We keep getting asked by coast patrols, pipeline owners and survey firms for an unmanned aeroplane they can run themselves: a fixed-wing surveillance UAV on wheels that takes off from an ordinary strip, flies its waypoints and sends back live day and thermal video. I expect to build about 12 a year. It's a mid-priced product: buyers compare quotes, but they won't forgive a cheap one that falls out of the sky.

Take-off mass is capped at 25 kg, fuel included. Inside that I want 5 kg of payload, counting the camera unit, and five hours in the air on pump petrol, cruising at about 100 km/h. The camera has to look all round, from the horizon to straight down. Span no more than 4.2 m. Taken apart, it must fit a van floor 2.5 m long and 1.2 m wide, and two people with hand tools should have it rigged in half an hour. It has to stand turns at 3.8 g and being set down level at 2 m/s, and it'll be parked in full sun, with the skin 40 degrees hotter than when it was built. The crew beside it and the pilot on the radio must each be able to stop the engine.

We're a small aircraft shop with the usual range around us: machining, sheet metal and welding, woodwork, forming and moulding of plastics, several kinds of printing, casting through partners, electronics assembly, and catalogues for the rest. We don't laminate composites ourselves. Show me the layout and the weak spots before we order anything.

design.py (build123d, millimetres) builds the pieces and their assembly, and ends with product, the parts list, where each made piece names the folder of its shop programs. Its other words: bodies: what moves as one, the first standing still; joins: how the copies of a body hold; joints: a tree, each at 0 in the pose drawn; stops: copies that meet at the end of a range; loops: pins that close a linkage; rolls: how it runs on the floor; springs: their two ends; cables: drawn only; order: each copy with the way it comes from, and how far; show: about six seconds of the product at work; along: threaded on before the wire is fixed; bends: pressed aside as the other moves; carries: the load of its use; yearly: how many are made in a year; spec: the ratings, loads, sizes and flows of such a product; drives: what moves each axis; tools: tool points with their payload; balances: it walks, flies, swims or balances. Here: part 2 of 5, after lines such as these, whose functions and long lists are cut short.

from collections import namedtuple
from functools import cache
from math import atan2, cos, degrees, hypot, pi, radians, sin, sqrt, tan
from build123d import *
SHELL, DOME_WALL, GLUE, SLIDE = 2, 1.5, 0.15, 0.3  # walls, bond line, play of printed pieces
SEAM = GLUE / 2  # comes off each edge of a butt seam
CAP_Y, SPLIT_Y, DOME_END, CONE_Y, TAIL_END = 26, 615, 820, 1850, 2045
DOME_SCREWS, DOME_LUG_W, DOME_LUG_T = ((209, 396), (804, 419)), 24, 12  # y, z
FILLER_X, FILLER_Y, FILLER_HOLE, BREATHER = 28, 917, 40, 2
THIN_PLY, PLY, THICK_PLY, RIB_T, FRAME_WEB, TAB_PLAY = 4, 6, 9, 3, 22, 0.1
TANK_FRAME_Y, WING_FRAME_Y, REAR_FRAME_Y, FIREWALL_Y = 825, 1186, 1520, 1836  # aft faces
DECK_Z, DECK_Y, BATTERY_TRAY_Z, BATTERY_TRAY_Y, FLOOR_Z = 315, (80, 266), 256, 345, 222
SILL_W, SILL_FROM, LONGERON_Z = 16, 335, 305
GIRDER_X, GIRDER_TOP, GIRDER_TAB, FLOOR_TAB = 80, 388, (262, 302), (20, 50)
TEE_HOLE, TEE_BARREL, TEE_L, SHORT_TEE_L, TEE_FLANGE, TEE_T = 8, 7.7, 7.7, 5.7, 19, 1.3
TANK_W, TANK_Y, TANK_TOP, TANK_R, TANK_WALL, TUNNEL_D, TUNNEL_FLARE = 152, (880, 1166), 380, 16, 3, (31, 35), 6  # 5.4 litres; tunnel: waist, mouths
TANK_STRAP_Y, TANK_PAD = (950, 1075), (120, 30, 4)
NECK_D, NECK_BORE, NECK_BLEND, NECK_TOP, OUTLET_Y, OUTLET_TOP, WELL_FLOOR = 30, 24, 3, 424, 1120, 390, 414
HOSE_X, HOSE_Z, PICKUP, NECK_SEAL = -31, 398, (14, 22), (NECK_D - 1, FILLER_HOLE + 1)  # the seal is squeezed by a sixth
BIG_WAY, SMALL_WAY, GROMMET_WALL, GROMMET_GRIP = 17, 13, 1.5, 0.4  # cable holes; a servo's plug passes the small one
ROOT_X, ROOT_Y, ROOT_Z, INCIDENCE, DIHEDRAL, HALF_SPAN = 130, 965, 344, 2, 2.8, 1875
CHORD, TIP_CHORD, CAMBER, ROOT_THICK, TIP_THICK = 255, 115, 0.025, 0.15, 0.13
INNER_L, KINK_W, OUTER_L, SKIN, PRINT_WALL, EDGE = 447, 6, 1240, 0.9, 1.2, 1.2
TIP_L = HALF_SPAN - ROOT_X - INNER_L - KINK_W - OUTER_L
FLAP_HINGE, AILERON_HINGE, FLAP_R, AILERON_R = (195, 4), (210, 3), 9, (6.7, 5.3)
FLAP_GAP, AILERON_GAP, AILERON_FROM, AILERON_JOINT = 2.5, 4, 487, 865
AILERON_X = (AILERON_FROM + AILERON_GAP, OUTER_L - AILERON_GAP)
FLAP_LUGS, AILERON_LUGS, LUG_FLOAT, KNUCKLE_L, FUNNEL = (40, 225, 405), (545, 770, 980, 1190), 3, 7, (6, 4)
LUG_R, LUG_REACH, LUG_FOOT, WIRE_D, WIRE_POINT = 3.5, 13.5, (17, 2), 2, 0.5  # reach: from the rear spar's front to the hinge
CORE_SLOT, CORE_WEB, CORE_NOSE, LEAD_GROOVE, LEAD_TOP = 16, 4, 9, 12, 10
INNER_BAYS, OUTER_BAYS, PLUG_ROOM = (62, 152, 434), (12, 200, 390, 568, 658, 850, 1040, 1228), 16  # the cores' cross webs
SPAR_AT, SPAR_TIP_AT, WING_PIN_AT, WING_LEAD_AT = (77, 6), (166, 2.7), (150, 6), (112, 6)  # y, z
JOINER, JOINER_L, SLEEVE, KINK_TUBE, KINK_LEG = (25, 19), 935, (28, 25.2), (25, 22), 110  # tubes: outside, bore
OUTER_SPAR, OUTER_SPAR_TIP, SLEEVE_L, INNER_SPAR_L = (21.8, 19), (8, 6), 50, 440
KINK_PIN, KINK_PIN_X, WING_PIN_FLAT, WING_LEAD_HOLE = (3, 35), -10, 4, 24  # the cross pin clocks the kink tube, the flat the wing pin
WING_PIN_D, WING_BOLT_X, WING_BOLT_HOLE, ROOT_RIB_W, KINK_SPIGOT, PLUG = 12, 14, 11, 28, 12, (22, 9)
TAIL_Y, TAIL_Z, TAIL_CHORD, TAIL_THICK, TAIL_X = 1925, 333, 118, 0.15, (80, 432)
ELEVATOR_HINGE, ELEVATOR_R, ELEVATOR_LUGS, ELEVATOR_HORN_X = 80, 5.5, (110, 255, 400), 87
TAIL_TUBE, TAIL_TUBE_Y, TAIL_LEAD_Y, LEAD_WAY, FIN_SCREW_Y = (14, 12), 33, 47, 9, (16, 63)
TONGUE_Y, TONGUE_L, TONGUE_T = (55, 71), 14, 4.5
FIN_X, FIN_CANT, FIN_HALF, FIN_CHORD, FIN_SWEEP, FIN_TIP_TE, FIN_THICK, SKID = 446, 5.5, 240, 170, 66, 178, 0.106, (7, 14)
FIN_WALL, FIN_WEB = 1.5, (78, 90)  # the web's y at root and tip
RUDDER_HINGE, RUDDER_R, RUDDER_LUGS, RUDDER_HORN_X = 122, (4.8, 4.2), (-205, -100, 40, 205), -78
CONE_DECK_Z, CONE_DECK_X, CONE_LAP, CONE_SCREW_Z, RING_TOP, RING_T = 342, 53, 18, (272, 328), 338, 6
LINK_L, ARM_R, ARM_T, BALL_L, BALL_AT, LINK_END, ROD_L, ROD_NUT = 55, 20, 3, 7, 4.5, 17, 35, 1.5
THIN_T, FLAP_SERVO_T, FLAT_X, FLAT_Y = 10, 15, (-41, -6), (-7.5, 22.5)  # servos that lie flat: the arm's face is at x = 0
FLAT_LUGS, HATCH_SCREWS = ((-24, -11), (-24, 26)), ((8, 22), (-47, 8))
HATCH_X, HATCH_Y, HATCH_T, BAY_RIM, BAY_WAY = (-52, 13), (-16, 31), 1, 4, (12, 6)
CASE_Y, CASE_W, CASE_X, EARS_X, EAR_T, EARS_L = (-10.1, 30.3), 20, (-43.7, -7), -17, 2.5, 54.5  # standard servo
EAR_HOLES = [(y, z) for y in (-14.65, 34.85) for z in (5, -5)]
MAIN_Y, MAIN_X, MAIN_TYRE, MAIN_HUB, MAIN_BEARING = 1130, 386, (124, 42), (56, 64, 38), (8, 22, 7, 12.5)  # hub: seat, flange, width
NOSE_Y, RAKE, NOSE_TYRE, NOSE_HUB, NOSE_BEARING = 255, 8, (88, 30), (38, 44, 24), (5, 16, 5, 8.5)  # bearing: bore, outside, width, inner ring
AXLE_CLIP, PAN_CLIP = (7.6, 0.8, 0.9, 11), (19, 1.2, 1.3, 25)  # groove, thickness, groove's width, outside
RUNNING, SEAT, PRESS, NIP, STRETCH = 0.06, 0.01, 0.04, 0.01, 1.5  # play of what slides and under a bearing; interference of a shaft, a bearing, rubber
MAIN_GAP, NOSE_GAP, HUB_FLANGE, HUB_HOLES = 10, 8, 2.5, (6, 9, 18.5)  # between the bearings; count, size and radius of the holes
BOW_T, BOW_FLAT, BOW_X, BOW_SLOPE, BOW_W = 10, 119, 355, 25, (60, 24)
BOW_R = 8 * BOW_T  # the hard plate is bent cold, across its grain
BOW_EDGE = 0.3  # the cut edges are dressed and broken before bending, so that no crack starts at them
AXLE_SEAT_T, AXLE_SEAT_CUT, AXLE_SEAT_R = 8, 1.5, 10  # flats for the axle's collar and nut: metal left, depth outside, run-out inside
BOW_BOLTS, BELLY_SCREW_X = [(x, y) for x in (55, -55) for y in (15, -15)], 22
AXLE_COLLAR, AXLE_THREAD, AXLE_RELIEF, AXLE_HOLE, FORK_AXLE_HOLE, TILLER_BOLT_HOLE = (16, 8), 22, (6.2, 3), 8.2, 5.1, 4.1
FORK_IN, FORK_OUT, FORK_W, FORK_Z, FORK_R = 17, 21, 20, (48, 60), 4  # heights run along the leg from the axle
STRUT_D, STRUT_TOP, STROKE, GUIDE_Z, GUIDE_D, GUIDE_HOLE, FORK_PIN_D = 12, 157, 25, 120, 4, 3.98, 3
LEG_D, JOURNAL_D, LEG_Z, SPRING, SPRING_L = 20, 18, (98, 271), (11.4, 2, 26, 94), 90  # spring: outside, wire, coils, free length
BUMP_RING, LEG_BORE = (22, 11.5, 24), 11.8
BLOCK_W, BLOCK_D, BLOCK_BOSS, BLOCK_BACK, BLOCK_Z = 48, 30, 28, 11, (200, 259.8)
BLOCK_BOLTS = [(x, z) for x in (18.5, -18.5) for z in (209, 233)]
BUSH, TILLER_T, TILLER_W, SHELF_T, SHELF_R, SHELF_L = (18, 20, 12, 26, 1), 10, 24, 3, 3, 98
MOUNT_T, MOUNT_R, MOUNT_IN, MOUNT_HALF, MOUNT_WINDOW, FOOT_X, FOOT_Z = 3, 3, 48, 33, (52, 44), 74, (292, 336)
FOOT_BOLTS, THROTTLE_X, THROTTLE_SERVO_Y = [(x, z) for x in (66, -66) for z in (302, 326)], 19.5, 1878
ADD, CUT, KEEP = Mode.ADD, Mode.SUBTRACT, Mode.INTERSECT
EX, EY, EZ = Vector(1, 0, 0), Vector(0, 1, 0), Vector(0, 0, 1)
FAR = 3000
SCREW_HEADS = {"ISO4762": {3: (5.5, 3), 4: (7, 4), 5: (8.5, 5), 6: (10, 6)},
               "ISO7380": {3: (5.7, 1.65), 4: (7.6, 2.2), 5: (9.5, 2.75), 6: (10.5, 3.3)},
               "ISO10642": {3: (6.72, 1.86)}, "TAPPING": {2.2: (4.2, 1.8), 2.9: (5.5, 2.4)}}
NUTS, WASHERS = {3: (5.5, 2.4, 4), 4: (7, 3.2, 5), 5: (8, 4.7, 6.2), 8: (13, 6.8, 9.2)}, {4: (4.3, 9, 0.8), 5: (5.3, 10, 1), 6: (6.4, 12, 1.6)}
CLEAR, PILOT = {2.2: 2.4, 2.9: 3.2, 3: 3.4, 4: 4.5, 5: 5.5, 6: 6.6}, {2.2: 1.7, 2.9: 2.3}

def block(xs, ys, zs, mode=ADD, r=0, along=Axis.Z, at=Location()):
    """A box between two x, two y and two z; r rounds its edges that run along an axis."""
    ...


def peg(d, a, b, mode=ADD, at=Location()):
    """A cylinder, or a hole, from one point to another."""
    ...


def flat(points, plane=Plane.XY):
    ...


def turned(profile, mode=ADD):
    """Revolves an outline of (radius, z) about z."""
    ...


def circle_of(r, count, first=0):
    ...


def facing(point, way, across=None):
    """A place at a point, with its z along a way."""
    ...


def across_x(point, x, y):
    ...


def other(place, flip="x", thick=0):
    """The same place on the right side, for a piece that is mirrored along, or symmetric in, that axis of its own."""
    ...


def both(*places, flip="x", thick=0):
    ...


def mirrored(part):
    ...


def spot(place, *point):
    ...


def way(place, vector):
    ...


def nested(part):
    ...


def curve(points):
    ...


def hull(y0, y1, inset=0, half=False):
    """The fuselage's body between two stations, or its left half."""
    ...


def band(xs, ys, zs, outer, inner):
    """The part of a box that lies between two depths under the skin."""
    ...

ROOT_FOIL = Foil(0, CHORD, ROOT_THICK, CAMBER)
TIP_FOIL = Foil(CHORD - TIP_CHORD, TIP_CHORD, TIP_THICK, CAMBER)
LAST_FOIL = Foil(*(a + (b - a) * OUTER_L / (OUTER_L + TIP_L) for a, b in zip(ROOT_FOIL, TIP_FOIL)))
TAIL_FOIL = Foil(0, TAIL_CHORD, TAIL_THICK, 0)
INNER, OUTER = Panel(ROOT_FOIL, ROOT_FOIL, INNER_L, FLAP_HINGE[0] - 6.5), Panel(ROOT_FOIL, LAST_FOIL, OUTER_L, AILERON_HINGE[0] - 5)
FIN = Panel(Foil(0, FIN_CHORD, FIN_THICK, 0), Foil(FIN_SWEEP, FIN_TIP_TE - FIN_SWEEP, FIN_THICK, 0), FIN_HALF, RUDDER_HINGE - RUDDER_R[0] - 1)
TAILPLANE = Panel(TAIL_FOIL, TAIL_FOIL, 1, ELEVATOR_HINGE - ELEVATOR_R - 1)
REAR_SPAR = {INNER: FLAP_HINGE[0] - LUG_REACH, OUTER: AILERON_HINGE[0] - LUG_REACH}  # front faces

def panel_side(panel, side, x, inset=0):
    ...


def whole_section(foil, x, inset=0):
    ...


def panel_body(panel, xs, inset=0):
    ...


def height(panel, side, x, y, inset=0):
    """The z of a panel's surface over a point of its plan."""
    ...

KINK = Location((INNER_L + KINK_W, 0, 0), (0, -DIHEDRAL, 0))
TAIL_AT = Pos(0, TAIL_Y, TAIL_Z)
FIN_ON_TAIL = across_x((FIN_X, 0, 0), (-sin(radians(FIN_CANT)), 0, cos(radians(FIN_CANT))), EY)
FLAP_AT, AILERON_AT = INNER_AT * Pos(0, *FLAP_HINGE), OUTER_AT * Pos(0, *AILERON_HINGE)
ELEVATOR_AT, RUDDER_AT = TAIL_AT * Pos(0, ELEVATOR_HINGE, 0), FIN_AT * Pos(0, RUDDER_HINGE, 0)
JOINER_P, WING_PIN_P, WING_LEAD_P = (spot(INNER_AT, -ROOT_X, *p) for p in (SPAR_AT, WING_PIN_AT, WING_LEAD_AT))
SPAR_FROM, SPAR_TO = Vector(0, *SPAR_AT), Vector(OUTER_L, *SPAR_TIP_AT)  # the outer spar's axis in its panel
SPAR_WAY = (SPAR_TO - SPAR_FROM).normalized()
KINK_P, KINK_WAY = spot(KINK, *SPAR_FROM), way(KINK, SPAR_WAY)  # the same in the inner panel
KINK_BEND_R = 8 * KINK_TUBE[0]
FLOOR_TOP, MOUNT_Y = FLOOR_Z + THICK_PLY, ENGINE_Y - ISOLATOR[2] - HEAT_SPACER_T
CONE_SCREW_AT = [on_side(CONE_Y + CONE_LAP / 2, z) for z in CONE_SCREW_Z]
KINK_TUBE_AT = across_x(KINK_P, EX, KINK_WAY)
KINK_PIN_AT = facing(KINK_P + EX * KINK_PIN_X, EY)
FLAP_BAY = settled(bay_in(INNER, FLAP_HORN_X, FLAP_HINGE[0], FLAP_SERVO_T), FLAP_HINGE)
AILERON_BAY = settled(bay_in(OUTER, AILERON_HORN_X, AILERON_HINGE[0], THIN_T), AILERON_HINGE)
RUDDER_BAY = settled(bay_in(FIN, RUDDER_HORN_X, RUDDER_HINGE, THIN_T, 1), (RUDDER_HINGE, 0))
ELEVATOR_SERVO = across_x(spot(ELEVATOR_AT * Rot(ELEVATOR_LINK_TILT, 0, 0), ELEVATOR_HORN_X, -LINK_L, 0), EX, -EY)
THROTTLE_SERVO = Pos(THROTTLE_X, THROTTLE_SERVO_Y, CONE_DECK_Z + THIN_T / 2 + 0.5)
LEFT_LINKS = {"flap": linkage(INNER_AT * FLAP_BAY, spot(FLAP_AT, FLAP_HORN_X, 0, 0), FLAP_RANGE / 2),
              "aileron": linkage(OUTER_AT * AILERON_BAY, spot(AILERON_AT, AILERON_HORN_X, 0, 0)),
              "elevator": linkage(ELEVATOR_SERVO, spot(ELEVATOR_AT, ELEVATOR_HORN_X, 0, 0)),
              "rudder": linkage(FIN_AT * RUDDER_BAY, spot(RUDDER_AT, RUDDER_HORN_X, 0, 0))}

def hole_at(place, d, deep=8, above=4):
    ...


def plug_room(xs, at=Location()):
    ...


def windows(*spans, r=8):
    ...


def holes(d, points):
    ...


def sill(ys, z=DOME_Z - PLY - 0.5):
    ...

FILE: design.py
@cache
def make_nose_sill():
    return sill((SILL_FROM, SPLIT_Y - PLY))


@cache
def make_bay_sill():
    return sill((SPLIT_Y + PLY, DOME_SCREWS[1][0] - DOME_LUG_W / 2 - 1))


@cache
def make_longeron():
    end = FIREWALL_Y - THICK_PLY
    with BuildPart() as strip:
        add(sill((WING_FRAME_Y, end), LONGERON_Z))
        windows(((0, FOOT_BOLTS[0][0] + TEE_FLANGE / 2 + 0.5), (end - 6, FAR)), r=0)  # clears the engine mount's nut
    return strip.part


# ---- tank
TANK_Z = FLOOR_TOP + TANK_PAD[2]
TANK_NECKS = ((FILLER_Y, NECK_TOP), (OUTLET_Y, OUTLET_TOP))  # both lie in the mould's parting, above the fuel


def tank_body(inset=0):
    half, (front, back), (waist, mouth) = TANK_W / 2 - inset, TANK_Y, (d / 2 + inset for d in TUNNEL_D)
    box = Solid.make_box(2 * half, back - front - 2 * inset, TANK_TOP - TANK_Z - 2 * inset, Plane((-half, front + inset, TANK_Z + inset)))
    with BuildPart() as body:
        add(box.fillet(TANK_R - inset, box.edges()))
        for y, top in TANK_NECKS:
            r, base, foot = NECK_D / 2 - inset, TANK_TOP - inset, NECK_D / 2 + NECK_BLEND + 0.5
            neck = flat([(0, base - 2), (foot, base - 2), (foot, base), (r, base), (r, top - inset), (0, top - inset)], Plane.XZ)
            neck = neck.fillet_2d(NECK_BLEND + inset, [v for v in neck.vertices() if (v.X, v.Z) == (r, base)])
            add(Pos(FILLER_X, y, 0) * Solid.revolve(neck, 360, Axis.Z))
        ends = [[(s * half, mouth), (s * half, mouth + 8), (s * (half + 1), mouth + 8), (s * (half + 1), 0)] for s in (1, -1)]
        tunnel = flat([(FILLER_X, waist), *ends[0], *ends[1][::-1]])  # for the wing joiner
        tunnel = tunnel.fillet_2d(TUNNEL_FLARE - inset, [v for v in tunnel.vertices() if v.Y == mouth])
        add(Pos(JOINER_P) * Solid.revolve(tunnel, 360, Axis.X), mode=CUT)
    return body.part


def make_fuel_tank():
    with BuildPart() as tank:
        add(tank_body())
        add(tank_body(TANK_WALL), mode=CUT)
        for y, top in TANK_NECKS:
            peg(NECK_BORE, (FILLER_X, y, top - TANK_WALL), (FILLER_X, y, FAR), CUT)
    return tank.part


# ================================================================ wing
def hatch_window(bay, up):
    block((HATCH_X[0] - 0.5, HATCH_X[1] + 0.5), (HATCH_Y[0] - 0.5, HATCH_Y[1] + 0.5), (-30, up), CUT, 4, at=bay)


def skin_window(bay):
    """The lower skin's opening for a servo hatch, in plan."""
    a, b = (spot(bay, x, y, -THIN_T / 2) for x, y in zip(HATCH_X, HATCH_Y))
    return (a.X - 0.8, b.X + 0.8), (a.Y - 0.8, b.Y + 0.8)


@cache
def skin(panel, side):
    ends = [[panel_side(panel, side, x, inset) for inset in (0, SKIN)] for x in (0, panel.length)]
    with BuildPart() as sheet:
        add(Solid.make_loft([Wire([curve(a), Edge.make_line(a[-1], b[-1]), curve(b[::-1]), Edge.make_line(b[0], a[0])]) for a, b in ends],
                            ruled=True))
        block((-FAR, FAR), (-FAR, FAR), (-SEAM, SEAM), CUT)
        if side < 0:
            block(*skin_window(FLAP_BAY if panel is INNER else AILERON_BAY), (-FAR, FAR), CUT, 4)
        if side < 0 and panel is INNER:
            peg(WING_BOLT_HOLE, (WING_BOLT_X, WING_PIN_AT[0], 0), (WING_BOLT_X, WING_PIN_AT[0], -FAR), CUT)
    return sheet.part


def make_inner_top_skin_left():
    return skin(INNER, 1)


def make_inner_top_skin_right():
    return mirrored(skin(INNER, 1))


def make_inner_bottom_skin_left():
    return skin(INNER, -1)


def make_inner_bottom_skin_right():
    return mirrored(skin(INNER, -1))


def make_outer_top_skin_left():
    return skin(OUTER, 1)


def make_outer_top_skin_right():
    return mirrored(skin(OUTER, 1))


def make_outer_bottom_skin_left():
    return skin(OUTER, -1)


def make_outer_bottom_skin_right():
    return mirrored(skin(OUTER, -1))


def spar_point(x):
    return SPAR_FROM + SPAR_WAY * (x / SPAR_WAY.X)


def spar_size(x):
    return OUTER_SPAR[0] + (OUTER_SPAR_TIP[0] - OUTER_SPAR[0]) * max(x - KINK_LEG, 0) / (OUTER_L - KINK_LEG)


CORE_X = {INNER: (ROOT_RIB_W + SLIDE, INNER_L - KINK_SPIGOT - SLIDE), OUTER: (KINK_SPIGOT + SLIDE, OUTER_L - KINK_SPIGOT - SLIDE)}
CORE_BACK = {panel: y - LUG_FOOT[1] - 0.5 for panel, y in REAR_SPAR.items()}  # clear of the hinge brackets' feet
SEAT_X = {INNER: (0, INNER_L), OUTER: (0, KINK_LEG + 2, KINK_LEG + 40, OUTER_L)}  # where the spar's groove changes its size


def spar_seat(panel, x):
    """The middle and the radius of a core's groove for its spar and, in the outer panel, for the kink tube round it."""
    if panel is INNER:
        return Vector(x, *SPAR_AT), SLEEVE[0] / 2 + GLUE
    return spar_point(x), (KINK_TUBE[0] if x <= SEAT_X[OUTER][1] else spar_size(x)) / 2 + GLUE


def lane(panel, x, k, start=0):
    """The middle of the k-th slot behind (or, under 0, ahead of) the spar, in a bay that begins at start."""
    side = 1 if k > 0 else -1
    return Vector(x, spar_seat(panel, x)[0].Y + side * (spar_seat(panel, start)[1] - CORE_SLOT / 2) + k * (CORE_SLOT + CORE_WEB))


def lead_point(panel, x):
    """The aileron's lead runs in the first slot behind the spar."""
    return lane(panel, x, 1, x) + EZ * (LEAD_TOP - 4)


def bay_notch(panel):
    """Where a core leaves room for the servo's bay and, inboard of it, for its plug."""
    p = (FLAP_BAY if panel is INNER else AILERON_BAY).position
    return (p.X + HATCH_X[0] - BAY_RIM - PLUG_ROOM, p.X + HATCH_X[1] + BAY_RIM + 0.5), p.Y + HATCH_Y[0] - BAY_RIM - 1


def lead_grooves(panel):
    end = bay_notch(panel)[0][0] + 6
    if panel is OUTER:
        return [(lead_point(OUTER, 0), lead_point(OUTER, end))]
    return [(lead_point(INNER, 0), lead_point(INNER, INNER_L)), (lane(INNER, 0, 2), lane(INNER, end, 2))]


def core_slots(panel):
    """The two ends of each slot, as far as it stays clear of the nose, the back and the servo's bay."""
    bays, ((left, right), notch_y), r = (CORE_X[INNER][0], *INNER_BAYS) if panel is INNER else OUTER_BAYS, bay_notch(panel), CORE_SLOT / 2
    for start, end in zip(bays, bays[1:]):
        back = notch_y if left < (start + end) / 2 < right else CORE_BACK[panel]
        for k in (-3, -2, -1, 1, 2, 3, 4, 5):
            points = (lane(panel, x, k, start) for x in range(round(start) + CORE_SLOT // 2 + CORE_WEB, end - CORE_SLOT // 2 - CORE_WEB + 1))
            clear = [p for p in points if panel.tip.nose * p.X / panel.length + CORE_NOSE + r <= p.Y <= back - CORE_WEB / 2 - r]
            if len(clear) > 8:
                yield clear[0], clear[-1]


@cache
def core(panel):
    """Rigid foam that fills a panel; it is bonded over the spar, and both skins are bonded to all its webs and round its nose."""
    (first, last), (xs, notch_y), seats = CORE_X[panel], bay_notch(panel), []
    for p, r in (spar_seat(panel, x) for x in SEAT_X[panel]):
        a, b = p - EY * r, p + EY * r
        seats.append(Wire([Edge.make_three_point_arc(a, p + EZ * r, b), *Wire.make_polygon([b, b - EZ * 40, a - EZ * 40, a], close=False).edges()]))
    with BuildPart() as foam:
        add(panel_body(panel, (first, last), SKIN + GLUE))
        block((-FAR, FAR), (CORE_BACK[panel], FAR), (-FAR, FAR), CUT)
        block(xs, (notch_y, FAR), (-FAR, FAR), CUT, 4)
        add(Solid.make_loft(seats, ruled=True), mode=CUT)
        for lines, width, top in ((core_slots(panel), CORE_SLOT, 40), (lead_grooves(panel), LEAD_GROOVE, LEAD_TOP)):
            with BuildSketch(Plane.XY.offset(top)):
                for a, b in lines:
                    SlotCenterPoint(tuple((a + b) / 2)[:2], tuple(b)[:2], width)
            extrude(amount=-80, mode=CUT)
    return foam.part


def make_inner_core_left():
    return core(INNER)


def make_inner_core_right():
    return mirrored(core(INNER))


def make_outer_core_left():
    return core(OUTER)


def make_outer_core_right():
    return mirrored(core(OUTER))


def funnels(xs, d, deep, y=0):
    """The hinge wire's hole between two x, with a lead-in at each end."""
    (a, b), r = xs, (WIRE_D + SLIDE) / 2
    revolve(flat([(a, 0), (a, d / 2), (a + deep, r), (b - deep, r), (b, d / 2), (b, 0)], Plane((0, y, 0))), Axis((0, y, 0), EX), mode=CUT)


@cache
def make_hinge_bracket():
    """It goes through the rear spar from the front, and its foot bears there. The origin is on the hinge."""
    (width, thick), half = LUG_FOOT, RIB_T / 2
    with BuildPart() as bracket:
        block((-width / 2, width / 2), (-LUG_REACH - thick, -LUG_REACH), (-LUG_R, LUG_R))
        block((-half, half), (-LUG_REACH, 0), (-LUG_R, LUG_R))
        peg(2 * LUG_R, (-half, 0, 0), (half, 0, 0))
        funnels((-half, half), WIRE_D + 1.3, 0.5)
    return bracket.part


@cache
def rear_spar(panel):
    xs = (0, panel.length)
    edge = [(x, min(side * height(panel, side, x, REAR_SPAR[panel] + v, SKIN + GLUE) for v in (0, RIB_T)) * side)
            for side in (-1, 1) for x in xs[::-side]]
    z = (FLAP_HINGE if panel is INNER else AILERON_HINGE)[1]
    with BuildPart() as web:
        extrude(flat(edge), RIB_T, dir=EZ)
        windows(*(((x - 0.1, x + RIB_T + 0.1), (z - LUG_R - 0.1, z + LUG_R + 0.1)) for x in (FLAP_LUGS if panel is INNER else AILERON_LUGS)), r=0)
    return web.part


def make_inner_rear_spar():
    return rear_spar(INNER)


def make_outer_rear_spar():
    return rear_spar(OUTER)


def spigot(panel, xs, at=Location()):
    """What fills a panel between its skins and ahead of its rear spar."""
    with BuildPart() as plug:
        add(panel_body(panel, xs, SKIN + GLUE))
        block((-FAR, FAR), (REAR_SPAR[panel] - GLUE, FAR), (-FAR, FAR), CUT)
    return at * plug.part


@cache
def make_root_rib_left():
    y, z = WING_PIN_AT
    with BuildPart() as root:
        add(spigot(INNER, (0, ROOT_RIB_W)))
        block((4, FAR), (14, SPAR_AT[0] - 18), (-7, 13), CUT, 5, Axis.X)
        block((10, FAR), (SPAR_AT[0] + 18, y - 12), (-8, 18), CUT, 5, Axis.X)
        peg(SLEEVE[0] + 2 * GLUE, (-1, *SPAR_AT), (FAR, *SPAR_AT), CUT)
        peg(WING_PIN_D + SLIDE, (-1, y, z), (FAR, y, z), CUT)
        peg(CLEAR[5], (WING_BOLT_X, y, z), (WING_BOLT_X, y, -FAR), CUT)
        peg(WING_BOLT_HOLE, (WING_BOLT_X, y, WING_BOLT_Z), (WING_BOLT_X, y, -FAR), CUT)
        plug_room((-1, FAR))
    return root.part


WING_BOLT_Z, WAVE_T = WING_PIN_AT[1] - 10.5, 0.5


def make_root_rib_right():
    return mirrored(make_root_rib_left())


@cache
def make_kink_rib_left():
    with BuildPart() as kink:
        add(Solid.make_loft([whole_section(ROOT_FOIL, INNER_L + 0.05), KINK * whole_section(ROOT_FOIL, -0.05)], ruled=True))
        add(spigot(INNER, (INNER_L - KINK_SPIGOT, INNER_L + 1)))
        add(spigot(OUTER, (-1, KINK_SPIGOT), KINK))
        peg(SLEEVE[0] + 2 * GLUE, (0, *SPAR_AT), (FAR, *SPAR_AT), CUT)
        block((0, FAR), (20, SPAR_AT[0] - 19), (-6, 13), CUT, 5, Axis.X)
        block((0, FAR), (SPAR_AT[0] + 19, 168), (-3, 13), CUT, 5, Axis.X)
        peg(KINK_PIN[0] + 0.2, (0, 0, -KINK_PIN[1] / 2), (0, 0, FAR), CUT, KINK_PIN_AT)
    return kink.part


def make_kink_rib_right():
    return mirrored(make_kink_rib_left())


@cache
def make_wing_tip_left():
    with BuildPart() as tip:
        add(Solid.make_loft([whole_section(LAST_FOIL, OUTER_L + 0.05), whole_section(TIP_FOIL, OUTER_L + TIP_L)], ruled=True))
        add(spigot(OUTER, (OUTER_L - KINK_SPIGOT, OUTER_L + 1)))
        peg(OUTER_SPAR_TIP[0] + 2 * GLUE, spar_point(OUTER_L - 20), spar_point(OUTER_L + TIP_L - 6), CUT)
        block((0, OUTER_L + 0.05), (REAR_SPAR[OUTER] - 1.5, FAR), (-FAR, FAR), CUT)
        block((0, OUTER_L + TIP_L - 3), (SPAR_TIP_AT[0] + 11, REAR_SPAR[OUTER] - 3), (-1.5, 7), CUT, 2, Axis.X)
        for d, x in ((WIRE_D + SLIDE, 0), (7, OUTER_L + TIP_L - 10)):  # the aileron's wire, and room for pliers to draw it
            peg(d, (x, *AILERON_HINGE), (FAR, *AILERON_HINGE), CUT)
    return tip.part


def make_wing_tip_right():
    return mirrored(make_wing_tip_left())


@cache
def fixed_edge():
    def outline(x, wall):
        top, low = (height(OUTER, side, x, OUTER.end, wall) for side in (1, -1))
        front, tail = OUTER.end + 0.1 + wall, CHORD - 12 * wall
        lift = (top + low) / 2 * (CHORD - tail) / (CHORD - front)
        return Wire.make_polygon([(x, front, top), (x, tail, lift + EDGE / 2), (x, tail, lift - EDGE / 2), (x, front, low)])
    xs = (0, AILERON_FROM)
    with BuildPart() as edge:
        add(Solid.make_loft([outline(x, 0) for x in xs], ruled=True))
        block(xs, (REAR_SPAR[OUTER] + RIB_T, OUTER.end + 1), (AILERON_HINGE[1] - 4.5, AILERON_HINGE[1] + 5.5))  # tongue between the skins
        add(Solid.make_loft([outline(x, PRINT_WALL) for x in (xs[0] - 1, xs[1] + 1)], ruled=True), mode=CUT)
    return edge.part


def servo_pocket(bay, thick):
    """Room for a flat servo and its hatch, with pilots for their screws."""
    hatch_window(bay, -thick / 2 - 0.1)
    block((FLAT_X[0] - SLIDE, FLAT_X[1] + SLIDE), (FLAT_Y[0] - SLIDE, FLAT_Y[1] + SLIDE), (-thick, thick / 2 + SLIDE), CUT, at=bay)
    block((FLAT_X[1], 1.5), (-13, 13), (-thick, thick / 2 + SLIDE), CUT, at=bay)
    block((FLAT_LUGS[0][0] - 4.5, FLAT_LUGS[0][0] + 4.5), (FLAT_LUGS[0][1] - 4, FLAT_LUGS[1][1] + 4), (-thick, 1), CUT, at=bay)
    for (x, y), deep in [(p, 6.2) for p in FLAT_LUGS] + [(p, 7 - thick / 2) for p in HATCH_SCREWS]:
        peg(PILOT[2.2], (x, y, -thick), (x, y, deep), CUT, bay)


@cache
def servo_bay(panel):
    bay, thick = (FLAP_BAY, FLAP_SERVO_T) if panel is INNER else (AILERON_BAY, THIN_T)
    x = bay.position.X
    with BuildPart() as tray:
        block((HATCH_X[0] - BAY_RIM, HATCH_X[1] + BAY_RIM), (HATCH_Y[0] - BAY_RIM, HATCH_Y[1] + BAY_RIM),
              (-30, max(thick / 2 + 1.7, 7.6)), r=4, at=bay)
        for y in range(HATCH_Y[0], HATCH_Y[1] + 1, 15):  # ribs that hold the upper skin
            block(HATCH_X, (y - 1, y + 1), (0, 30), at=bay)
        add(panel_body(panel, (x - 80, x + 40), SKIN + GLUE), mode=KEEP)
        servo_pocket(bay, thick)
        block((-FAR, FLAT_X[0]), (FLAT_Y[0], FLAT_Y[0] + BAY_WAY[0]), (-BAY_WAY[1] / 2, BAY_WAY[1] / 2), CUT, at=bay)  # for the lead and its plug
    return tray.part


def make_flap_bay_left():
    return servo_bay(INNER)


def make_flap_bay_right():
    return mirrored(servo_bay(INNER))


def make_aileron_bay_left():
    return servo_bay(OUTER)


def make_aileron_bay_right():
    return mirrored(servo_bay(OUTER))


@cache
def make_servo_hatch():
    with BuildPart() as hatch:
        block(HATCH_X, HATCH_Y, (0, HATCH_T), r=3.5)
        windows(((-ARM_T - 1, 1), (-14, 12)), r=1)
        holes(CLEAR[2.2], HATCH_SCREWS)
    return hatch.part


# ---- control surfaces: the hinge runs along x
def paddle_section(x, r, tail, drop, wall=0):
    share = (r - wall - 0.5) / (r - EDGE / 2) if wall else 1
    r, edge = r - wall, 0.5 if wall else EDGE / 2
    corners = [(x, 0, -r), (x, tail * share, drop * share - edge), (x, tail * share, drop * share + edge), (x, 0, r)]
    return Wire([Edge.make_three_point_arc((x, 0, r), (x, -r, 0), (x, 0, -r)), *(Edge.make_line(a, b) for a, b in zip(corners, corners[1:]))])

def paddle(rows, lugs, lug_r, horn=None, at=None):
    """A hollow control surface through rows of (x, nose radius, chord, drop), with a knuckle at each lug and a horn for its linkage.
    lugs gives each lug's x and its end play."""
    outer = Solid.make_loft([paddle_section(*row) for row in rows], ruled=True)
    first, last = rows[0], rows[-1]
    with BuildPart() as room:
        add(Solid.make_loft([paddle_section(*row, 1) for row in [(first[0] - 0.5, *first[1:]), *rows[1:-1], (last[0] + 0.5, *last[1:])]], ruled=True))
        for x, play in lugs:
            block((x - play - KNUCKLE_L, x + RIB_T + play + KNUCKLE_L), (-FAR, lug_r + 3), (-FAR, FAR), CUT)
        if horn:
            p = spot(at.inverse(), *horn.pivot)
            block((p.X - 9, p.X + 6), (-FAR, 9), (-FAR, FAR), CUT)
    add(outer)
    add(room.part, mode=CUT)
    if horn:
        local = at.inverse() * across_x(horn.pivot, horn.axis, horn.arm)
        aft = 1 if way(local, EZ).Y > 0 else -1
        foot = way(local.inverse(), EY) * 16 + EY * 1.5
        extrude(flat([(0, 1.5, -2 * aft), (0, ARM_R, -4 * aft), (0, ARM_R, 4 * aft), foot]).moved(local), ARM_T, dir=way(local, -EX))
        peg(8, (0, ARM_R, 0), (-ARM_T, ARM_R, 0), at=local)
        peg(3.2, (1, ARM_R, 0), (-ARM_T - 1, ARM_R, 0), CUT, local)
        funnels((max(p.X - 9, first[0]), p.X + 6), *FUNNEL)
    for x, play in lugs:
        block((x - play, x + RIB_T + play), (-FAR, lug_r + 1), (-FAR, FAR), CUT)
        funnels((x - play - KNUCKLE_L, x + RIB_T + play + KNUCKLE_L), *FUNNEL)


def floating(lugs, locating, play=LUG_FLOAT):
    return [(x, SLIDE if x == locating else play) for x in lugs]


@cache
def flap():
    with BuildPart() as surface:
        paddle([(x, FLAP_R, CHORD - FLAP_HINGE[0], -FLAP_HINGE[1]) for x in (FLAP_GAP, INNER_L - FLAP_GAP)],
               floating(FLAP_LUGS, FLAP_LUGS[1]), LUG_R, LEFT_LINKS["flap"], FLAP_AT)
    return surface.part


def aileron_row(x):
    return x, AILERON_R[0] + (AILERON_R[1] - AILERON_R[0]) * (x - AILERON_X[0]) / (AILERON_X[1] - AILERON_X[0]), CHORD - AILERON_HINGE[0], -AILERON_HINGE[1]


@cache
def make_aileron_root_left():
    with BuildPart() as surface:
        paddle([aileron_row(AILERON_X[0]), aileron_row(AILERON_JOINT)],
               floating(AILERON_LUGS[:2], AILERON_LUGS[1]), LUG_R, LEFT_LINKS["aileron"], AILERON_AT)
    return surface.part


@cache
def make_aileron_tip_left():
    with BuildPart() as surface:
        paddle([aileron_row(AILERON_JOINT), aileron_row(AILERON_X[1])], floating(AILERON_LUGS[2:], None), LUG_R)
    return surface.part


@cache
def make_aileron_splice_left():
    """Bonded into both halves of an aileron."""
    with BuildPart() as splice:
        add(Solid.make_loft([paddle_section(*aileron_row(AILERON_JOINT + v), 1 + GLUE) for v in (-15, 15)], ruled=True))
        funnels((AILERON_JOINT - 15, AILERON_JOINT + 15), *FUNNEL)
    return splice.part


def make_flap_left():
    return nested(flap())


def make_flap_right():
    return nested(mirrored(flap()))


def make_fixed_edge_left():
    return nested(fixed_edge())


def make_fixed_edge_right():
    return nested(mirrored(fixed_edge()))


def make_aileron_root_right():
    return mirrored(make_aileron_root_left())


def make_aileron_tip_right():
    return mirrored(make_aileron_tip_left())


def make_aileron_splice_right():
    return mirrored(make_aileron_splice_left())


@cache
def tube(outside, bore, length):
    with BuildPart() as part:
        Cylinder(outside / 2, length, align=(Align.CENTER, Align.CENTER, Align.MIN))
        if bore:
            Cylinder(bore / 2, FAR, mode=CUT)
    return part.part


KINK_ANGLE = EX.get_angle(KINK_WAY)
KINK_TANGENT = KINK_BEND_R * tan(radians(KINK_ANGLE / 2))


@cache
def make_kink_tube_left():
    """Bent about its origin, towards +y."""
    out = Vector(cos(radians(KINK_ANGLE)), sin(radians(KINK_ANGLE)))
    with BuildPart() as part:
        with BuildLine() as path:
            FilletPolyline((-KINK_LEG, 0), (0, 0), tuple(out * KINK_LEG)[:2], radius=KINK_BEND_R)
        with BuildSketch(Plane.YZ.offset(-KINK_LEG)):
            Circle(KINK_TUBE[0] / 2)
            Circle(KINK_TUBE[1] / 2, mode=CUT)
        sweep(path=path.line)
        peg(KINK_PIN[0] + 0.1, (0, 0, -20), (0, 0, 20), CUT, KINK_TUBE_AT.inverse() * KINK_PIN_AT)
    return part.part


def make_kink_tube_right():
    return mirrored(make_kink_tube_left())


@cache
def outer_spar():
    with BuildPart() as spar:
        (a, b), (c, d), end = OUTER_SPAR, OUTER_SPAR_TIP, OUTER_L + 30
        turned([(b / 2, 12), (a / 2, 12), (a / 2, KINK_LEG), (c / 2, OUTER_L), (c / 2, end), (d / 2, end), (d / 2, OUTER_L), (b / 2, KINK_LEG)])
    return spar.part


WING_PIN_X = (GIRDER_X - ROOT_X, ROOT_RIB_W)


@cache
def make_wing_pin():
    """The flat clocks it in the girder, and the flat's shoulder stops it there."""
    inner, outer = WING_PIN_X
    with BuildPart() as pin:
        peg(WING_PIN_D, (inner, 0, 0), (outer, 0, 0))
        block((inner, inner + PLY), (-FAR, FAR), (-FAR, -WING_PIN_FLAT), CUT)
        holes(5, [(WING_BOLT_X, 0)])
    return pin.part


# ================================================================ tail
def hinge_lugs(xs, front, hinge, r):
    for x in xs:
        block((x, x + RIB_T), (front - 1, hinge), (-r, r))
        peg(2 * r, (x, hinge, 0), (x + RIB_T, hinge, 0))
        funnels((x, x + RIB_T), WIRE_D + 1.3, 0.5, hinge)


TAIL_LUG_R, TAIL_FLOAT = 3, 1.5


@cache
def tailplane():
    root, tip = TAIL_X
    middle = (root + tip) / 2
    with BuildPart() as room:
        add(panel_body(TAILPLANE, (root + 6, tip - 10), PRINT_WALL))
        block((0, FAR), (TAILPLANE.end - 2, FAR), (-FAR, FAR), CUT)
        block((middle - 2, middle + 2), (-FAR, FAR), (-FAR, FAR), CUT)
    with BuildPart() as half:
        add(panel_body(TAILPLANE, (root + GLUE, tip)))
        add(room.part, mode=CUT)
        block((root - TONGUE_L, root + 1), TONGUE_Y, (-TONGUE_T / 2, TONGUE_T / 2))
        hinge_lugs(ELEVATOR_LUGS, TAILPLANE.end, ELEVATOR_HINGE, TAIL_LUG_R)
        for d, y in ((TAIL_TUBE[0] + 2 * GLUE, TAIL_TUBE_Y), (LEAD_WAY, TAIL_LEAD_Y)):
            peg(d, (0, y, 0), (FAR, y, 0), CUT)
        for y in FIN_SCREW_Y:
            peg(4, (tip, y, 0), (tip - 11, y, 0), CUT)  # for a heat-set insert M3
    return half.part


def make_tailplane_left():
    return tailplane()


def make_tailplane_right():
    return mirrored(tailplane())


ELEVATOR_X = (TAIL_X[0] + 2, TAIL_X[1] - 2)


@cache
def make_elevator_left():
    with BuildPart() as surface:
        paddle([(x, ELEVATOR_R, TAIL_CHORD - ELEVATOR_HINGE, 0) for x in ELEVATOR_X],
               floating(ELEVATOR_LUGS, ELEVATOR_LUGS[0], TAIL_FLOAT), TAIL_LUG_R, LEFT_LINKS["elevator"], ELEVATOR_AT)
    return surface.part


def make_elevator_right():
    return mirrored(make_elevator_left())


FIN_SCREW_X = FIN_X + 2


@cache
def fin():
    tail = FIN_ON_TAIL.inverse()
    with BuildPart() as room:
        add(panel_body(FIN, (3 - FIN_HALF, 0, FIN_HALF - 3), FIN_WALL))
        extrude(flat([(-FIN_HALF, FIN_SWEEP + 4), (0, 4), (FIN_HALF, FIN_SWEEP + 4), (FIN_HALF, FIN.end - 2), (-FIN_HALF, FIN.end - 2)]),
                FIN_CHORD, both=True, mode=KEEP)
        block((-10, 10), (-FAR, TAILPLANE.end), (-FAR, FAR), CUT)
        web = [(25 - FIN_HALF, FIN_WEB[1]), (0, FIN_WEB[0]), (FIN_HALF - 25, FIN_WEB[1])]
        extrude(flat(web + [(x, y + FIN_WALL) for x, y in web[::-1]]), FIN_CHORD, both=True, mode=CUT)
        block((HATCH_X[0] - 2, HATCH_X[1] + 2), (HATCH_Y[0] - 2, HATCH_Y[1] + 2), (-FAR, FAR), CUT, at=RUDDER_BAY)
    with BuildPart() as part:
        add(panel_body(FIN, (-FIN_HALF, 0, FIN_HALF)))
        add(room.part, mode=CUT)
        add(tail * Pos(0, 0.5, 0) * panel_body(TAILPLANE, (TAIL_X[1], FIN_X - 0.2)))  # seat for the tailplane's tip
        peg(SKID[0], (2 - FIN_HALF, FIN_SWEEP + 34, 0), (-FIN_HALF - SKID[1], FIN_SWEEP + 38, 0))
        hinge_lugs(RUDDER_LUGS, FIN.end, RUDDER_HINGE, TAIL_LUG_R)
        servo_pocket(RUDDER_BAY, THIN_T)
        peg(TAIL_TUBE[0] + SLIDE, (0, TAIL_TUBE_Y, 0), (FIN_X + 3, TAIL_TUBE_Y, 0), CUT, tail)
        peg(LEAD_WAY, (0, TAIL_LEAD_Y, 0), (FIN_X + 2, TAIL_LEAD_Y, 0), CUT, tail)
        peg(LEAD_WAY + 1, (2, TAIL_LEAD_Y, 0), spot(RUDDER_BAY, FLAT_X[0] + 2, -3, 0), CUT)  # the lead's way down to the servo
        for y in FIN_SCREW_Y:
            peg(CLEAR[3], (0, y, 0), (FAR, y, 0), CUT, tail)
            peg(6.2, (FIN_SCREW_X, y, 0), (FAR, y, 0), CUT, tail)
        for x in (-170, 130):  # ways out for the powder
            peg(5, (x, FIN.end - 4, 0), (x, FAR, 0), CUT)
    return part.part


@cache
def rudder():
    rows = [(x, RUDDER_R[bool(x)], (FIN_TIP_TE if x else FIN_CHORD) - RUDDER_HINGE, 0) for x in (-FIN_HALF, 0, FIN_HALF)]
    with BuildPart() as surface:
        paddle(rows, floating(RUDDER_LUGS, RUDDER_LUGS[1], TAIL_FLOAT), TAIL_LUG_R, LEFT_LINKS["rudder"], RUDDER_AT)
    return surface.part


def make_fin_left():
    return nested(fin())


def make_fin_right():
    return nested(mirrored(fin()))


def make_rudder_left():
    return nested(rudder())


def make_rudder_right():
    return nested(mirrored(rudder()))


def make_tail_ring():
    """Bonded into the end of the fuselage; the tail cone slides over it."""
    with BuildPart() as collar:
        add(band((-FAR, FAR), (FIREWALL_Y + GLUE, CONE_Y + CONE_LAP), (0, RING_TOP), SHELL + GLUE, SHELL + RING_T))
        for place in both(*CONE_SCREW_AT):
            peg(11, (0, 0, -SHELL - 1.5), (0, 0, -SHELL - 9.5), at=place)
            hole_at(place, 5, 14)  # for a heat-set insert M4
    return collar.part


def make_tail_cone():
    sides = [lambda p: p, lambda p: other(p, "z")]
    with BuildPart() as room:
        add(hull(CONE_Y - 5, TAIL_END - 2, SHELL + GLUE - SLIDE))
        block((-CONE_DECK_X - 2, CONE_DECK_X + 2), (0, FAR), (CONE_DECK_Z - 2.5, FAR), CUT)
        for side in sides:
            block((EARS_X - 8, 10), (-22, 42), (-14, 14), CUT, at=side(ELEVATOR_SERVO))
        peg(TAIL_TUBE[0] + 3, (-FAR, TAIL_TUBE_Y, 0), (FAR, TAIL_TUBE_Y, 0), CUT, TAIL_AT)
    with BuildPart() as cone:
        add(hull(CONE_Y, TAIL_END))
        add(TAIL_AT * Solid.make_loft([whole_section(TAIL_FOIL, x) for x in (-TAIL_X[0], TAIL_X[0])]))
        block((-CONE_DECK_X, CONE_DECK_X), (0, FAR), (CONE_DECK_Z, FAR), CUT)
        add(room.part, mode=CUT)
        for s, side in zip((1, -1), sides):
            servo = side(ELEVATOR_SERVO)
            block((EARS_X - 8, EARS_X), (-20, 40), (-12.5, 12.5), at=servo)
            block((EARS_X, 30), (-18, 38.2), (-10.5, 10.5), CUT, at=servo)
            block((CASE_X[0], 0), (CASE_Y[0] - 0.25, CASE_Y[1] + 0.25), (-CASE_W / 2 - 0.25, CASE_W / 2 + 0.25), CUT, at=servo)
            for y, z in EAR_HOLES:
                peg(PILOT[2.9], (0, y, z), (EARS_X - 9, y, z), CUT, servo)
            block((s * (TAIL_X[0] - TONGUE_L - 3), s * TAIL_X[0]), (TONGUE_Y[0] - 2, TONGUE_Y[1] + 2), (-5, 4.5), at=TAIL_AT)
            block((s * (TAIL_X[0] - TONGUE_L - 0.5), s * FAR), (TONGUE_Y[0] - 0.2, TONGUE_Y[1] + 0.2),
                  (-TONGUE_T / 2 - 0.2, TONGUE_T / 2 + 0.2), CUT, at=TAIL_AT)
            block((s * (MOUNT_IN - 1), s * (MOUNT_IN + MOUNT_T + 1)), (0, MOUNT_Y - 2), (CONE_DECK_Z - 9, FAR), CUT)  # slot for the engine mount
        for d, y in ((TAIL_TUBE[0] + 2 * GLUE, TAIL_TUBE_Y), (LEAD_WAY, TAIL_LEAD_Y)):
            peg(d, (-FAR, y, 0), (FAR, y, 0), CUT, TAIL_AT)
        for place in both(*CONE_SCREW_AT):
            hole_at(place, CLEAR[4], 4)
        for x, y in FLAT_LUGS:
            peg(7, (x, y, -THIN_T / 2 - 2), (x, y, -1), at=THROTTLE_SERVO)
            peg(PILOT[2.2], (x, y, -THIN_T), (x, y, 0), CUT, THROTTLE_SERVO)
        block((-46, -26), (THROTTLE_SERVO_Y - 16, THROTTLE_SERVO_Y + 20), (CONE_DECK_Z - 5, FAR), CUT, 6)  # the throttle servo's lead
    return cone.part


# ================================================================ standard parts
def hexagon(across, z, high, mode=ADD):
    extrude(flat(circle_of(across / sqrt(3), 6), Plane.XY.offset(z)), high, dir=EZ, mode=mode)


@cache
def screw(kind, d, length):
    across, high = SCREW_HEADS[kind][d]
    r, top = across / 2, 0 if kind == "ISO10642" else high
    head = {"ISO4762": [(r, 0), (r, high - 0.1 * d), (r - 0.1 * d, high)],
            "ISO7380": [(r, 0), (r, 0.15 * high), (0.75 * r, 0.7 * high), (0.4 * r, high)],
            "TAPPING": [(r, 0), (r, 0.55 * high), (0.65 * r, high)], "ISO10642": [(r, 0)]}[kind]
    point = (0.1 * d, 0.8 * d) if kind == "TAPPING" else (0.39 * d, 0.12 * d)
    with BuildPart() as part:
        turned([(0, -length), (point[0], -length), (d / 2, point[1] - length), (d / 2, top - high), *head, (0, top)])
        hexagon(0.8 * d if kind == "ISO4762" else 0.6 * d, top - 0.6 * high, high, CUT)
    return part.part


@cache
def locknut(d):
    across, body, high = NUTS[d]
    with BuildPart() as nut:
        hexagon(across, 0, body)
        peg(0.92 * across, (0, 0, body), (0, 0, high))
        holes(d, [(0, 0)])
    return nut.part


@cache
def spacer_nut(d, across, high):
    with BuildPart() as nut:
        hexagon(across, 0, high)
        holes(d, [(0, 0)])
    return nut.part


def washer(d):
    return tube(WASHERS[d][1], WASHERS[d][0], WASHERS[d][2])


@cache
def hanging(outside, bore, length):
    """An insert or a threaded rod: it hangs from z = 0."""
    with BuildPart() as part:
        peg(outside, (0, 0, 0), (0, 0, -length))
        if bore:
            holes(bore, [(0, 0)])
    return part.part


@cache
def dowel(d, length):
    with BuildPart() as pin:
        peg(d, (0, 0, 0), (0, 0, length))
        chamfer(pin.edges().filter_by(GeomType.CIRCLE), d / 10)
    return pin.part


def spring_pin(d, length):
    r, wall = d / 2, d / 5
    with BuildPart() as pin:
        turned([(r - wall, 0), (r - wall / 2, 0), (r, -wall), (r, wall - length), (r - wall / 2, -length), (r - wall, -length)])
        block((-0.06 * d, 0.06 * d), (-d, 0), (-FAR, 1), CUT)
    return pin.part


@cache
def grommet(hole, length=PLY, wall=GROMMET_WALL):
    """Its collar stands on z = 0."""
    r, bore = (hole + GROMMET_GRIP) / 2, hole / 2 - wall
    with BuildPart() as rubber:
        turned([(bore, wall), (hole / 2 + wall, wall), (hole / 2 + wall, 0), (r, 0), (r, -length), (bore, -length)])
    return rubber.part


@cache
def neck_seal():
    bore, outside = (d / 2 for d in NECK_SEAL)
    with BuildPart() as seal:
        turned([(bore, 2), (outside + 2, 2), (outside + 2, 0), (outside, 0), (outside, -PLY), (bore, -PLY)])
    return seal.part


def tee_nut(length=TEE_L):
    with BuildPart() as nut:
        turned([(3, -length), (TEE_BARREL / 2, -length), (TEE_BARREL / 2, 0), (TEE_FLANGE / 2, 0), (TEE_FLANGE / 2, TEE_T), (3, TEE_T)])
    return nut.part


def inner_ring(bearing):
    return tube(bearing[3], bearing[0], bearing[2])


def outer_ring(bearing):
    return tube(bearing[1], bearing[3] + 0.1, bearing[2])


@cache
def circlip(clip):
    groove, thick, _, outside = clip
    with BuildPart() as ring:
        add(tube(outside, groove, thick))
        block((0, FAR), (-groove / 16, groove / 16), (-1, FAR), CUT)
    return ring.part


# ================================================================ servos and linkages
def servo_boss(top):
    peg(9, (top, 0, 0), (-ARM_T - 1.4, 0, 0))
    peg(6, (top - 4, 0, 0), (0, 0, 0), CUT)


@cache
def flat_servo(thick):
    with BuildPart() as case:
        block(FLAT_X, FLAT_Y, (-thick / 2, thick / 2), r=1.5, along=Axis.X)
        block((FLAT_LUGS[0][0] - 4, FLAT_LUGS[0][0] + 4), (FLAT_LUGS[0][1] - 3.5, FLAT_LUGS[1][1] + 3.5), (-1, 1), r=3)
        holes(CLEAR[2.2], FLAT_LUGS)
        servo_boss(FLAT_X[1])
    return case.part


@cache
def standard_servo():
    middle = sum(CASE_Y) / 2
    with BuildPart() as case:
        block(CASE_X, CASE_Y, (-CASE_W / 2, CASE_W / 2), r=2, along=Axis.X)
        block((EARS_X, EARS_X + EAR_T), (middle - EARS_L / 2, middle + EARS_L / 2), (1 - CASE_W / 2, CASE_W / 2 - 1), r=1.5, along=Axis.X)
        for y, z in EAR_HOLES:
            peg(CLEAR[3], (EARS_X - 1, y, z), (0, y, z), CUT)  # through the eyelets
        servo_boss(CASE_X[1])
    return case.part


def lever(root, hub):
    """An arm that points along y, with its face at x = 0, on a shaft that reaches back to x = root."""
    peg(5.9, (root, 0, 0), (0, 0, 0))
    extrude(flat([(0, 0, hub / 2), (0, ARM_R, 3), (0, ARM_R, -3), (0, 0, -hub / 2)]), ARM_T, dir=-EX)
    peg(hub, (-ARM_T - 1, 0, 0), (0, 0, 0))
    peg(6.4, (-ARM_T, ARM_R, 0), (0, ARM_R, 0))
    peg(3, (-ARM_T, ARM_R, 0), (0, ARM_R, 0), CUT)


@cache
def servo_arm():
    with BuildPart() as arm:
        lever(FLAT_X[1] - 3.9, 8.4)
    return arm.part


@cache
def link_ball():
    with BuildPart() as ball:
        peg(4.4, (0, 0, 0), (0, 0, BALL_L))
        peg(5.6, (0, 0, 0), (0, 0, 1))
        with Locations((0, 0, BALL_AT)):
            Sphere(3)
        block((-FAR, FAR), (-FAR, FAR), (BALL_L, FAR), CUT)
        holes(3.1, [(0, 0)])
    return ball.part


@cache
def link_eye():
    """Its ball is at the origin, its shank along x."""
    with BuildPart() as eye:
        Cylinder(4.5, 3)
        peg(3, (3.5, 0, 0), (6, 0, 0))
        peg(5.5, (5.5, 0, 0), (LINK_END, 0, 0))
        Sphere(3.05, mode=CUT)
        peg(3, (7, 0, 0), (FAR, 0, 0), CUT)
    return eye.part


def arm_at(link):
    return across_x(link.servo, link.axis, link.arm)


def ball_at(link, horn, lift=0):
    """On the servo's arm or on the horn, with z along the screw."""
    return facing((link.pivot if horn else link.servo) + link.arm * ARM_R + link.axis * lift,
                  link.axis, (link.servo - link.pivot) * (1 if horn else -1))


# ================================================================ bent sheet: the blank lies in x and y, and is bent across x
def k_factor(r, thick):
    return 0.38 if r <= thick else 0.43 if r <= 3 * thick else 0.5


def allowance(angle, r, thick):
    return radians(abs(angle)) * (r + thick * k_factor(r, thick))


def bend_lines(runs, angles, r, thick):
    """The middle of each bend in the blank, and the blank's end, from the lengths between the outside corners."""
    lines, x = [], runs[0]
    for run, angle in zip(runs[1:], angles):
        setback, half = (r + thick) * tan(radians(abs(angle) / 2)), allowance(angle, r, thick) / 2
        lines.append(x - setback + half)
        x += run + 2 * (half - setback)
    return lines, x


def fold(blank, thick, bends, r):
    at, start = Location(), -FAR
    for line, angle in [*bends, (FAR, 0)]:
        half, pivot = allowance(angle, r, thick) / 2, thick + r if angle > 0 else -r
        leg = blank.intersect(flat([(start, -FAR), (line - half, -FAR), (line - half, FAR), (start, FAR)])).faces()[0]
        add(at * Solid.extrude(leg, EZ * thick))
        if angle:
            ys = [v.Y for v in leg.vertices() if abs(v.X - line + half) < 1e-4]
            edge = flat([(line - half, y, z) for y, z in ((min(ys), 0), (max(ys), 0), (max(ys), thick), (min(ys), thick))])
            add(at * Solid.revolve(edge, abs(angle), Axis((line - half, 0, pivot), (0, -angle, 0))))
            at, start = at * Pos(line - half, 0, pivot) * Rot(0, -angle, 0) * Pos(-line - half, 0, -pivot), line + half


def cut_circles(d, points):
    with Locations(*points):
        Circle(d / 2, mode=CUT)


# ================================================================ landing gear
AXLE_Z = MAIN_TYRE[0] / 2
BOW_ANGLES = (-BOW_SLOPE, BOW_SLOPE - 90)
BOW_REACH, BOW_AXLE_Z = BOW_X + AXLE_SEAT_CUT - BOW_FLAT, AXLE_Z - FLOOR_Z + BOW_T
BOW_LINES, _ = bend_lines([BOW_FLAT, BOW_REACH / cos(radians(BOW_SLOPE)),
                           FLOOR_Z - BOW_REACH * tan(radians(BOW_SLOPE)) - AXLE_Z], BOW_ANGLES, BOW_R, BOW_T)


def bow_blank():
    """The left half."""
    (wide, narrow), (a, b) = BOW_W, (allowance(angle, BOW_R, BOW_T) / 2 for angle in BOW_ANGLES)
    end = BOW_LINES[1] + b + 1
    edge = [(0, wide / 2), (BOW_LINES[0] + a + 1, wide / 2), (BOW_LINES[1] - b - 1, narrow / 2), (end, narrow / 2)]
    with BuildSketch(mode=Mode.PRIVATE) as blank:
        Polygon(*((x, -y) for x, y in edge), *edge[::-1], align=None)
        with Locations((end, 0)):
            Circle(narrow / 2)
    return blank.sketch.face()


def make_gear_bow():
    inside, top = BOW_X - AXLE_SEAT_T, BOW_AXLE_Z + AXLE_COLLAR[0] / 2
    with BuildPart() as bow:
        fold(bow_blank(), BOW_T, list(zip(BOW_LINES, BOW_ANGLES)), BOW_R)
        block((BOW_X, FAR), (-FAR, FAR), (-FAR, 0), CUT)  # seat of the collar
        block((0, inside), (-FAR, FAR), (-FAR, top), CUT)  # seat of the nut, and its run-out
        peg(2 * AXLE_SEAT_R, (inside - AXLE_SEAT_R, -FAR, top), (inside - AXLE_SEAT_R, FAR, top), CUT)
        broad = [f for f in bow.faces().sort_by(Axis.X)[1:] if f.edges().filter_by(Axis.Y)]
        chamfer([e for f in broad for e in f.edges().filter_by(Axis.Y, reverse=True)], BOW_EDGE)
        mirror(about=Plane.YZ)
        holes(CLEAR[6], BOW_BOLTS)
        holes(4, [(x, 0) for x in (BELLY_SCREW_X, -BELLY_SCREW_X)])
        peg(AXLE_HOLE, (-FAR, 0, BOW_AXLE_Z), (FAR, 0, BOW_AXLE_Z), CUT)
    return bow.part


AXLE_SHOULDER = MAIN_X - BOW_X - MAIN_GAP / 2 - MAIN_BEARING[2]
AXLE_GROOVE = AXLE_SHOULDER + MAIN_GAP + 2 * MAIN_BEARING[2] + 0.1
AXLE_END = AXLE_GROOVE + 3.5


def groove_at(z, clip, d):
    add(Pos(0, 0, z) * tube(d + 1, clip[0], clip[2]), mode=CUT)


def axle_journal():
    """From the outer end to the collar."""
    r, (collar, length) = (MAIN_BEARING[0] - SEAT) / 2, AXLE_COLLAR
    return [(r - 0.5, AXLE_END), (r, AXLE_END - 0.5), (r, AXLE_SHOULDER), (6, AXLE_SHOULDER), (6, length), (collar / 2, length)]


@cache
def make_stub_axle():
    (collar, length), (relief, run) = AXLE_COLLAR, AXLE_RELIEF
    with BuildPart() as axle:
        turned([(0, AXLE_END), *axle_journal(), (collar / 2, 0), (relief / 2, 0), (relief / 2, -run),
                (4, -run), (4, 0.8 - AXLE_THREAD), (3.2, -AXLE_THREAD), (0, -AXLE_THREAD)])
        groove_at(AXLE_GROOVE, AXLE_CLIP, MAIN_BEARING[0])
        peg(3, (-FAR, 0, length / 2), (FAR, 0, length / 2), CUT)  # for a tommy bar
    return axle.part


def hub_half(hub, bearing, gap):
    """One side of a hub's section, from its bore out to the rim."""
    seat, flange, width = (v / 2 for v in hub)
    r, face = (bearing[1] - NIP) / 2, gap / 2 + bearing[2] + 0.5
    return [(r - 1.5, gap / 2), (r, gap / 2), (r, face - 0.5), (r + 0.5, face), (seat - 3, face), (seat - 3, width),
            (flange, width), (flange, width - HUB_FLANGE), (seat, width - HUB_FLANGE)]


@cache
def make_main_hub():
    half, (count, d, r) = hub_half(MAIN_HUB, MAIN_BEARING, MAIN_GAP), HUB_HOLES
    with BuildPart() as hub:
        turned(half + [(r, -z) for r, z in half[::-1]])
        holes(d, circle_of(r, count))
    return hub.part


def make_nose_hub():
    half = hub_half(NOSE_HUB, NOSE_BEARING, NOSE_GAP)
    with BuildPart() as hub:
        turned(half + [(r, -z) for r, z in half[::-1]])
    return hub.part


@cache
def tyre(size, hub):
    (d, width), (seat, flange, across) = size, hub
    with BuildPart() as rubber:
        add(tube(d, seat - STRETCH, width).moved(Pos(0, 0, -width / 2)))
        fillet(rubber.edges().filter_by(GeomType.CIRCLE).group_by(SortBy.RADIUS)[-1], 0.44 * width)
        for s in (1, -1):
            peg(flange + 0.2, (0, 0, s * (across / 2 - HUB_FLANGE)), (0, 0, s * FAR), CUT)
    return rubber.part


WHEEL_SPACER = (8, 5.2, NOSE_GAP)


@cache
def make_wheel_spacer():
    return tube(*WHEEL_SPACER)


FORK_PIN_Z = sum(FORK_Z) / 2


def make_fork():
    with BuildPart() as fork:
        block((-FORK_OUT, FORK_OUT), (-FORK_W / 2, FORK_W / 2), (-FORK_W / 2, FORK_Z[1]))
        chamfer(fork.edges().filter_by(Axis.Y).group_by(Axis.Z)[-1], 8)
        block((-FORK_IN, FORK_IN), (-FAR, FAR), (-FAR, FORK_Z[0]), CUT, FORK_R, Axis.Y)
        peg(FORK_AXLE_HOLE, (-FAR, 0, 0), (FAR, 0, 0), CUT)
        peg(STRUT_D - RUNNING - PRESS, (0, 0, FORK_Z[0]), (0, 0, FAR), CUT)
        peg(FORK_PIN_D, (0, -FAR, FORK_PIN_Z), (0, FAR, FORK_PIN_Z), CUT)
    return fork.part


def make_strut():
    with BuildPart() as strut:
        peg(STRUT_D - RUNNING, (0, 0, FORK_Z[0]), (0, 0, STRUT_TOP))
        chamfer(strut.edges().filter_by(GeomType.CIRCLE), 0.5)
        for d, z in ((FORK_PIN_D, FORK_PIN_Z), (GUIDE_HOLE, GUIDE_Z)):
            peg(d, (0, -FAR, z), (0, FAR, z), CUT)
    return strut.part


TILLER_BOLT_Z, SEAT_Z, LEG_REAMED = LEG_Z[1] - TILLER_T / 2, STRUT_TOP + SPRING_L, STRUT_TOP + STROKE + 1 - LEG_Z[0]
GUIDE_SLOT = GUIDE_D + 0.1


def make_leg_tube():
    (low, top), shoulder, r = LEG_Z, BLOCK_Z[0] - BUSH[4], (JOURNAL_D - RUNNING) / 2
    with BuildPart() as leg:
        turned([(STRUT_D / 2, low), (LEG_D / 2 - 0.5, low), (LEG_D / 2, low + 0.5), (LEG_D / 2, shoulder),
                (r, shoulder), (r, top - 0.5), (r - 0.5, top), (LEG_BORE / 2, top),
                (LEG_BORE / 2, low + LEG_REAMED), (STRUT_D / 2, low + LEG_REAMED)])
        with BuildSketch(Plane.XZ):
            SlotCenterPoint((0, GUIDE_Z + STROKE / 2), (0, GUIDE_Z), GUIDE_SLOT)
        extrude(amount=LEG_D, both=True, mode=CUT)
        peg(TILLER_BOLT_HOLE, (0, -FAR, TILLER_BOLT_Z), (0, FAR, TILLER_BOLT_Z), CUT)
    return leg.part


def make_leg_spring():
    return tube(SPRING[0], SPRING[0] - 2 * SPRING[1], SPRING_L)


def make_spring_seat():
    with BuildPart() as seat:
        peg(LEG_BORE - 0.1, (0, 0, SEAT_Z), (0, 0, LEG_Z[1]))
        chamfer(seat.edges().filter_by(GeomType.CIRCLE), 0.5)
        peg(TILLER_BOLT_HOLE, (0, -FAR, TILLER_BOLT_Z), (0, FAR, TILLER_BOLT_Z), CUT)
    return seat.part


def make_pivot_block():
    with BuildPart() as body:
        block((-BLOCK_W / 2, BLOCK_W / 2), (BLOCK_D / 2 - BLOCK_BACK, BLOCK_D / 2), BLOCK_Z)
        block((-BLOCK_BOSS / 2, BLOCK_BOSS / 2), (-BLOCK_BOSS / 2, BLOCK_D / 2), BLOCK_Z)
        chamfer(body.edges().filter_by(Axis.Z).group_by(Axis.Y)[0], 1)
        holes(BUSH[1], [(0, 0)])
        for x, z in BLOCK_BOLTS:
            peg(5, (x, -FAR, z), (x, FAR, z), CUT)
    return body.part
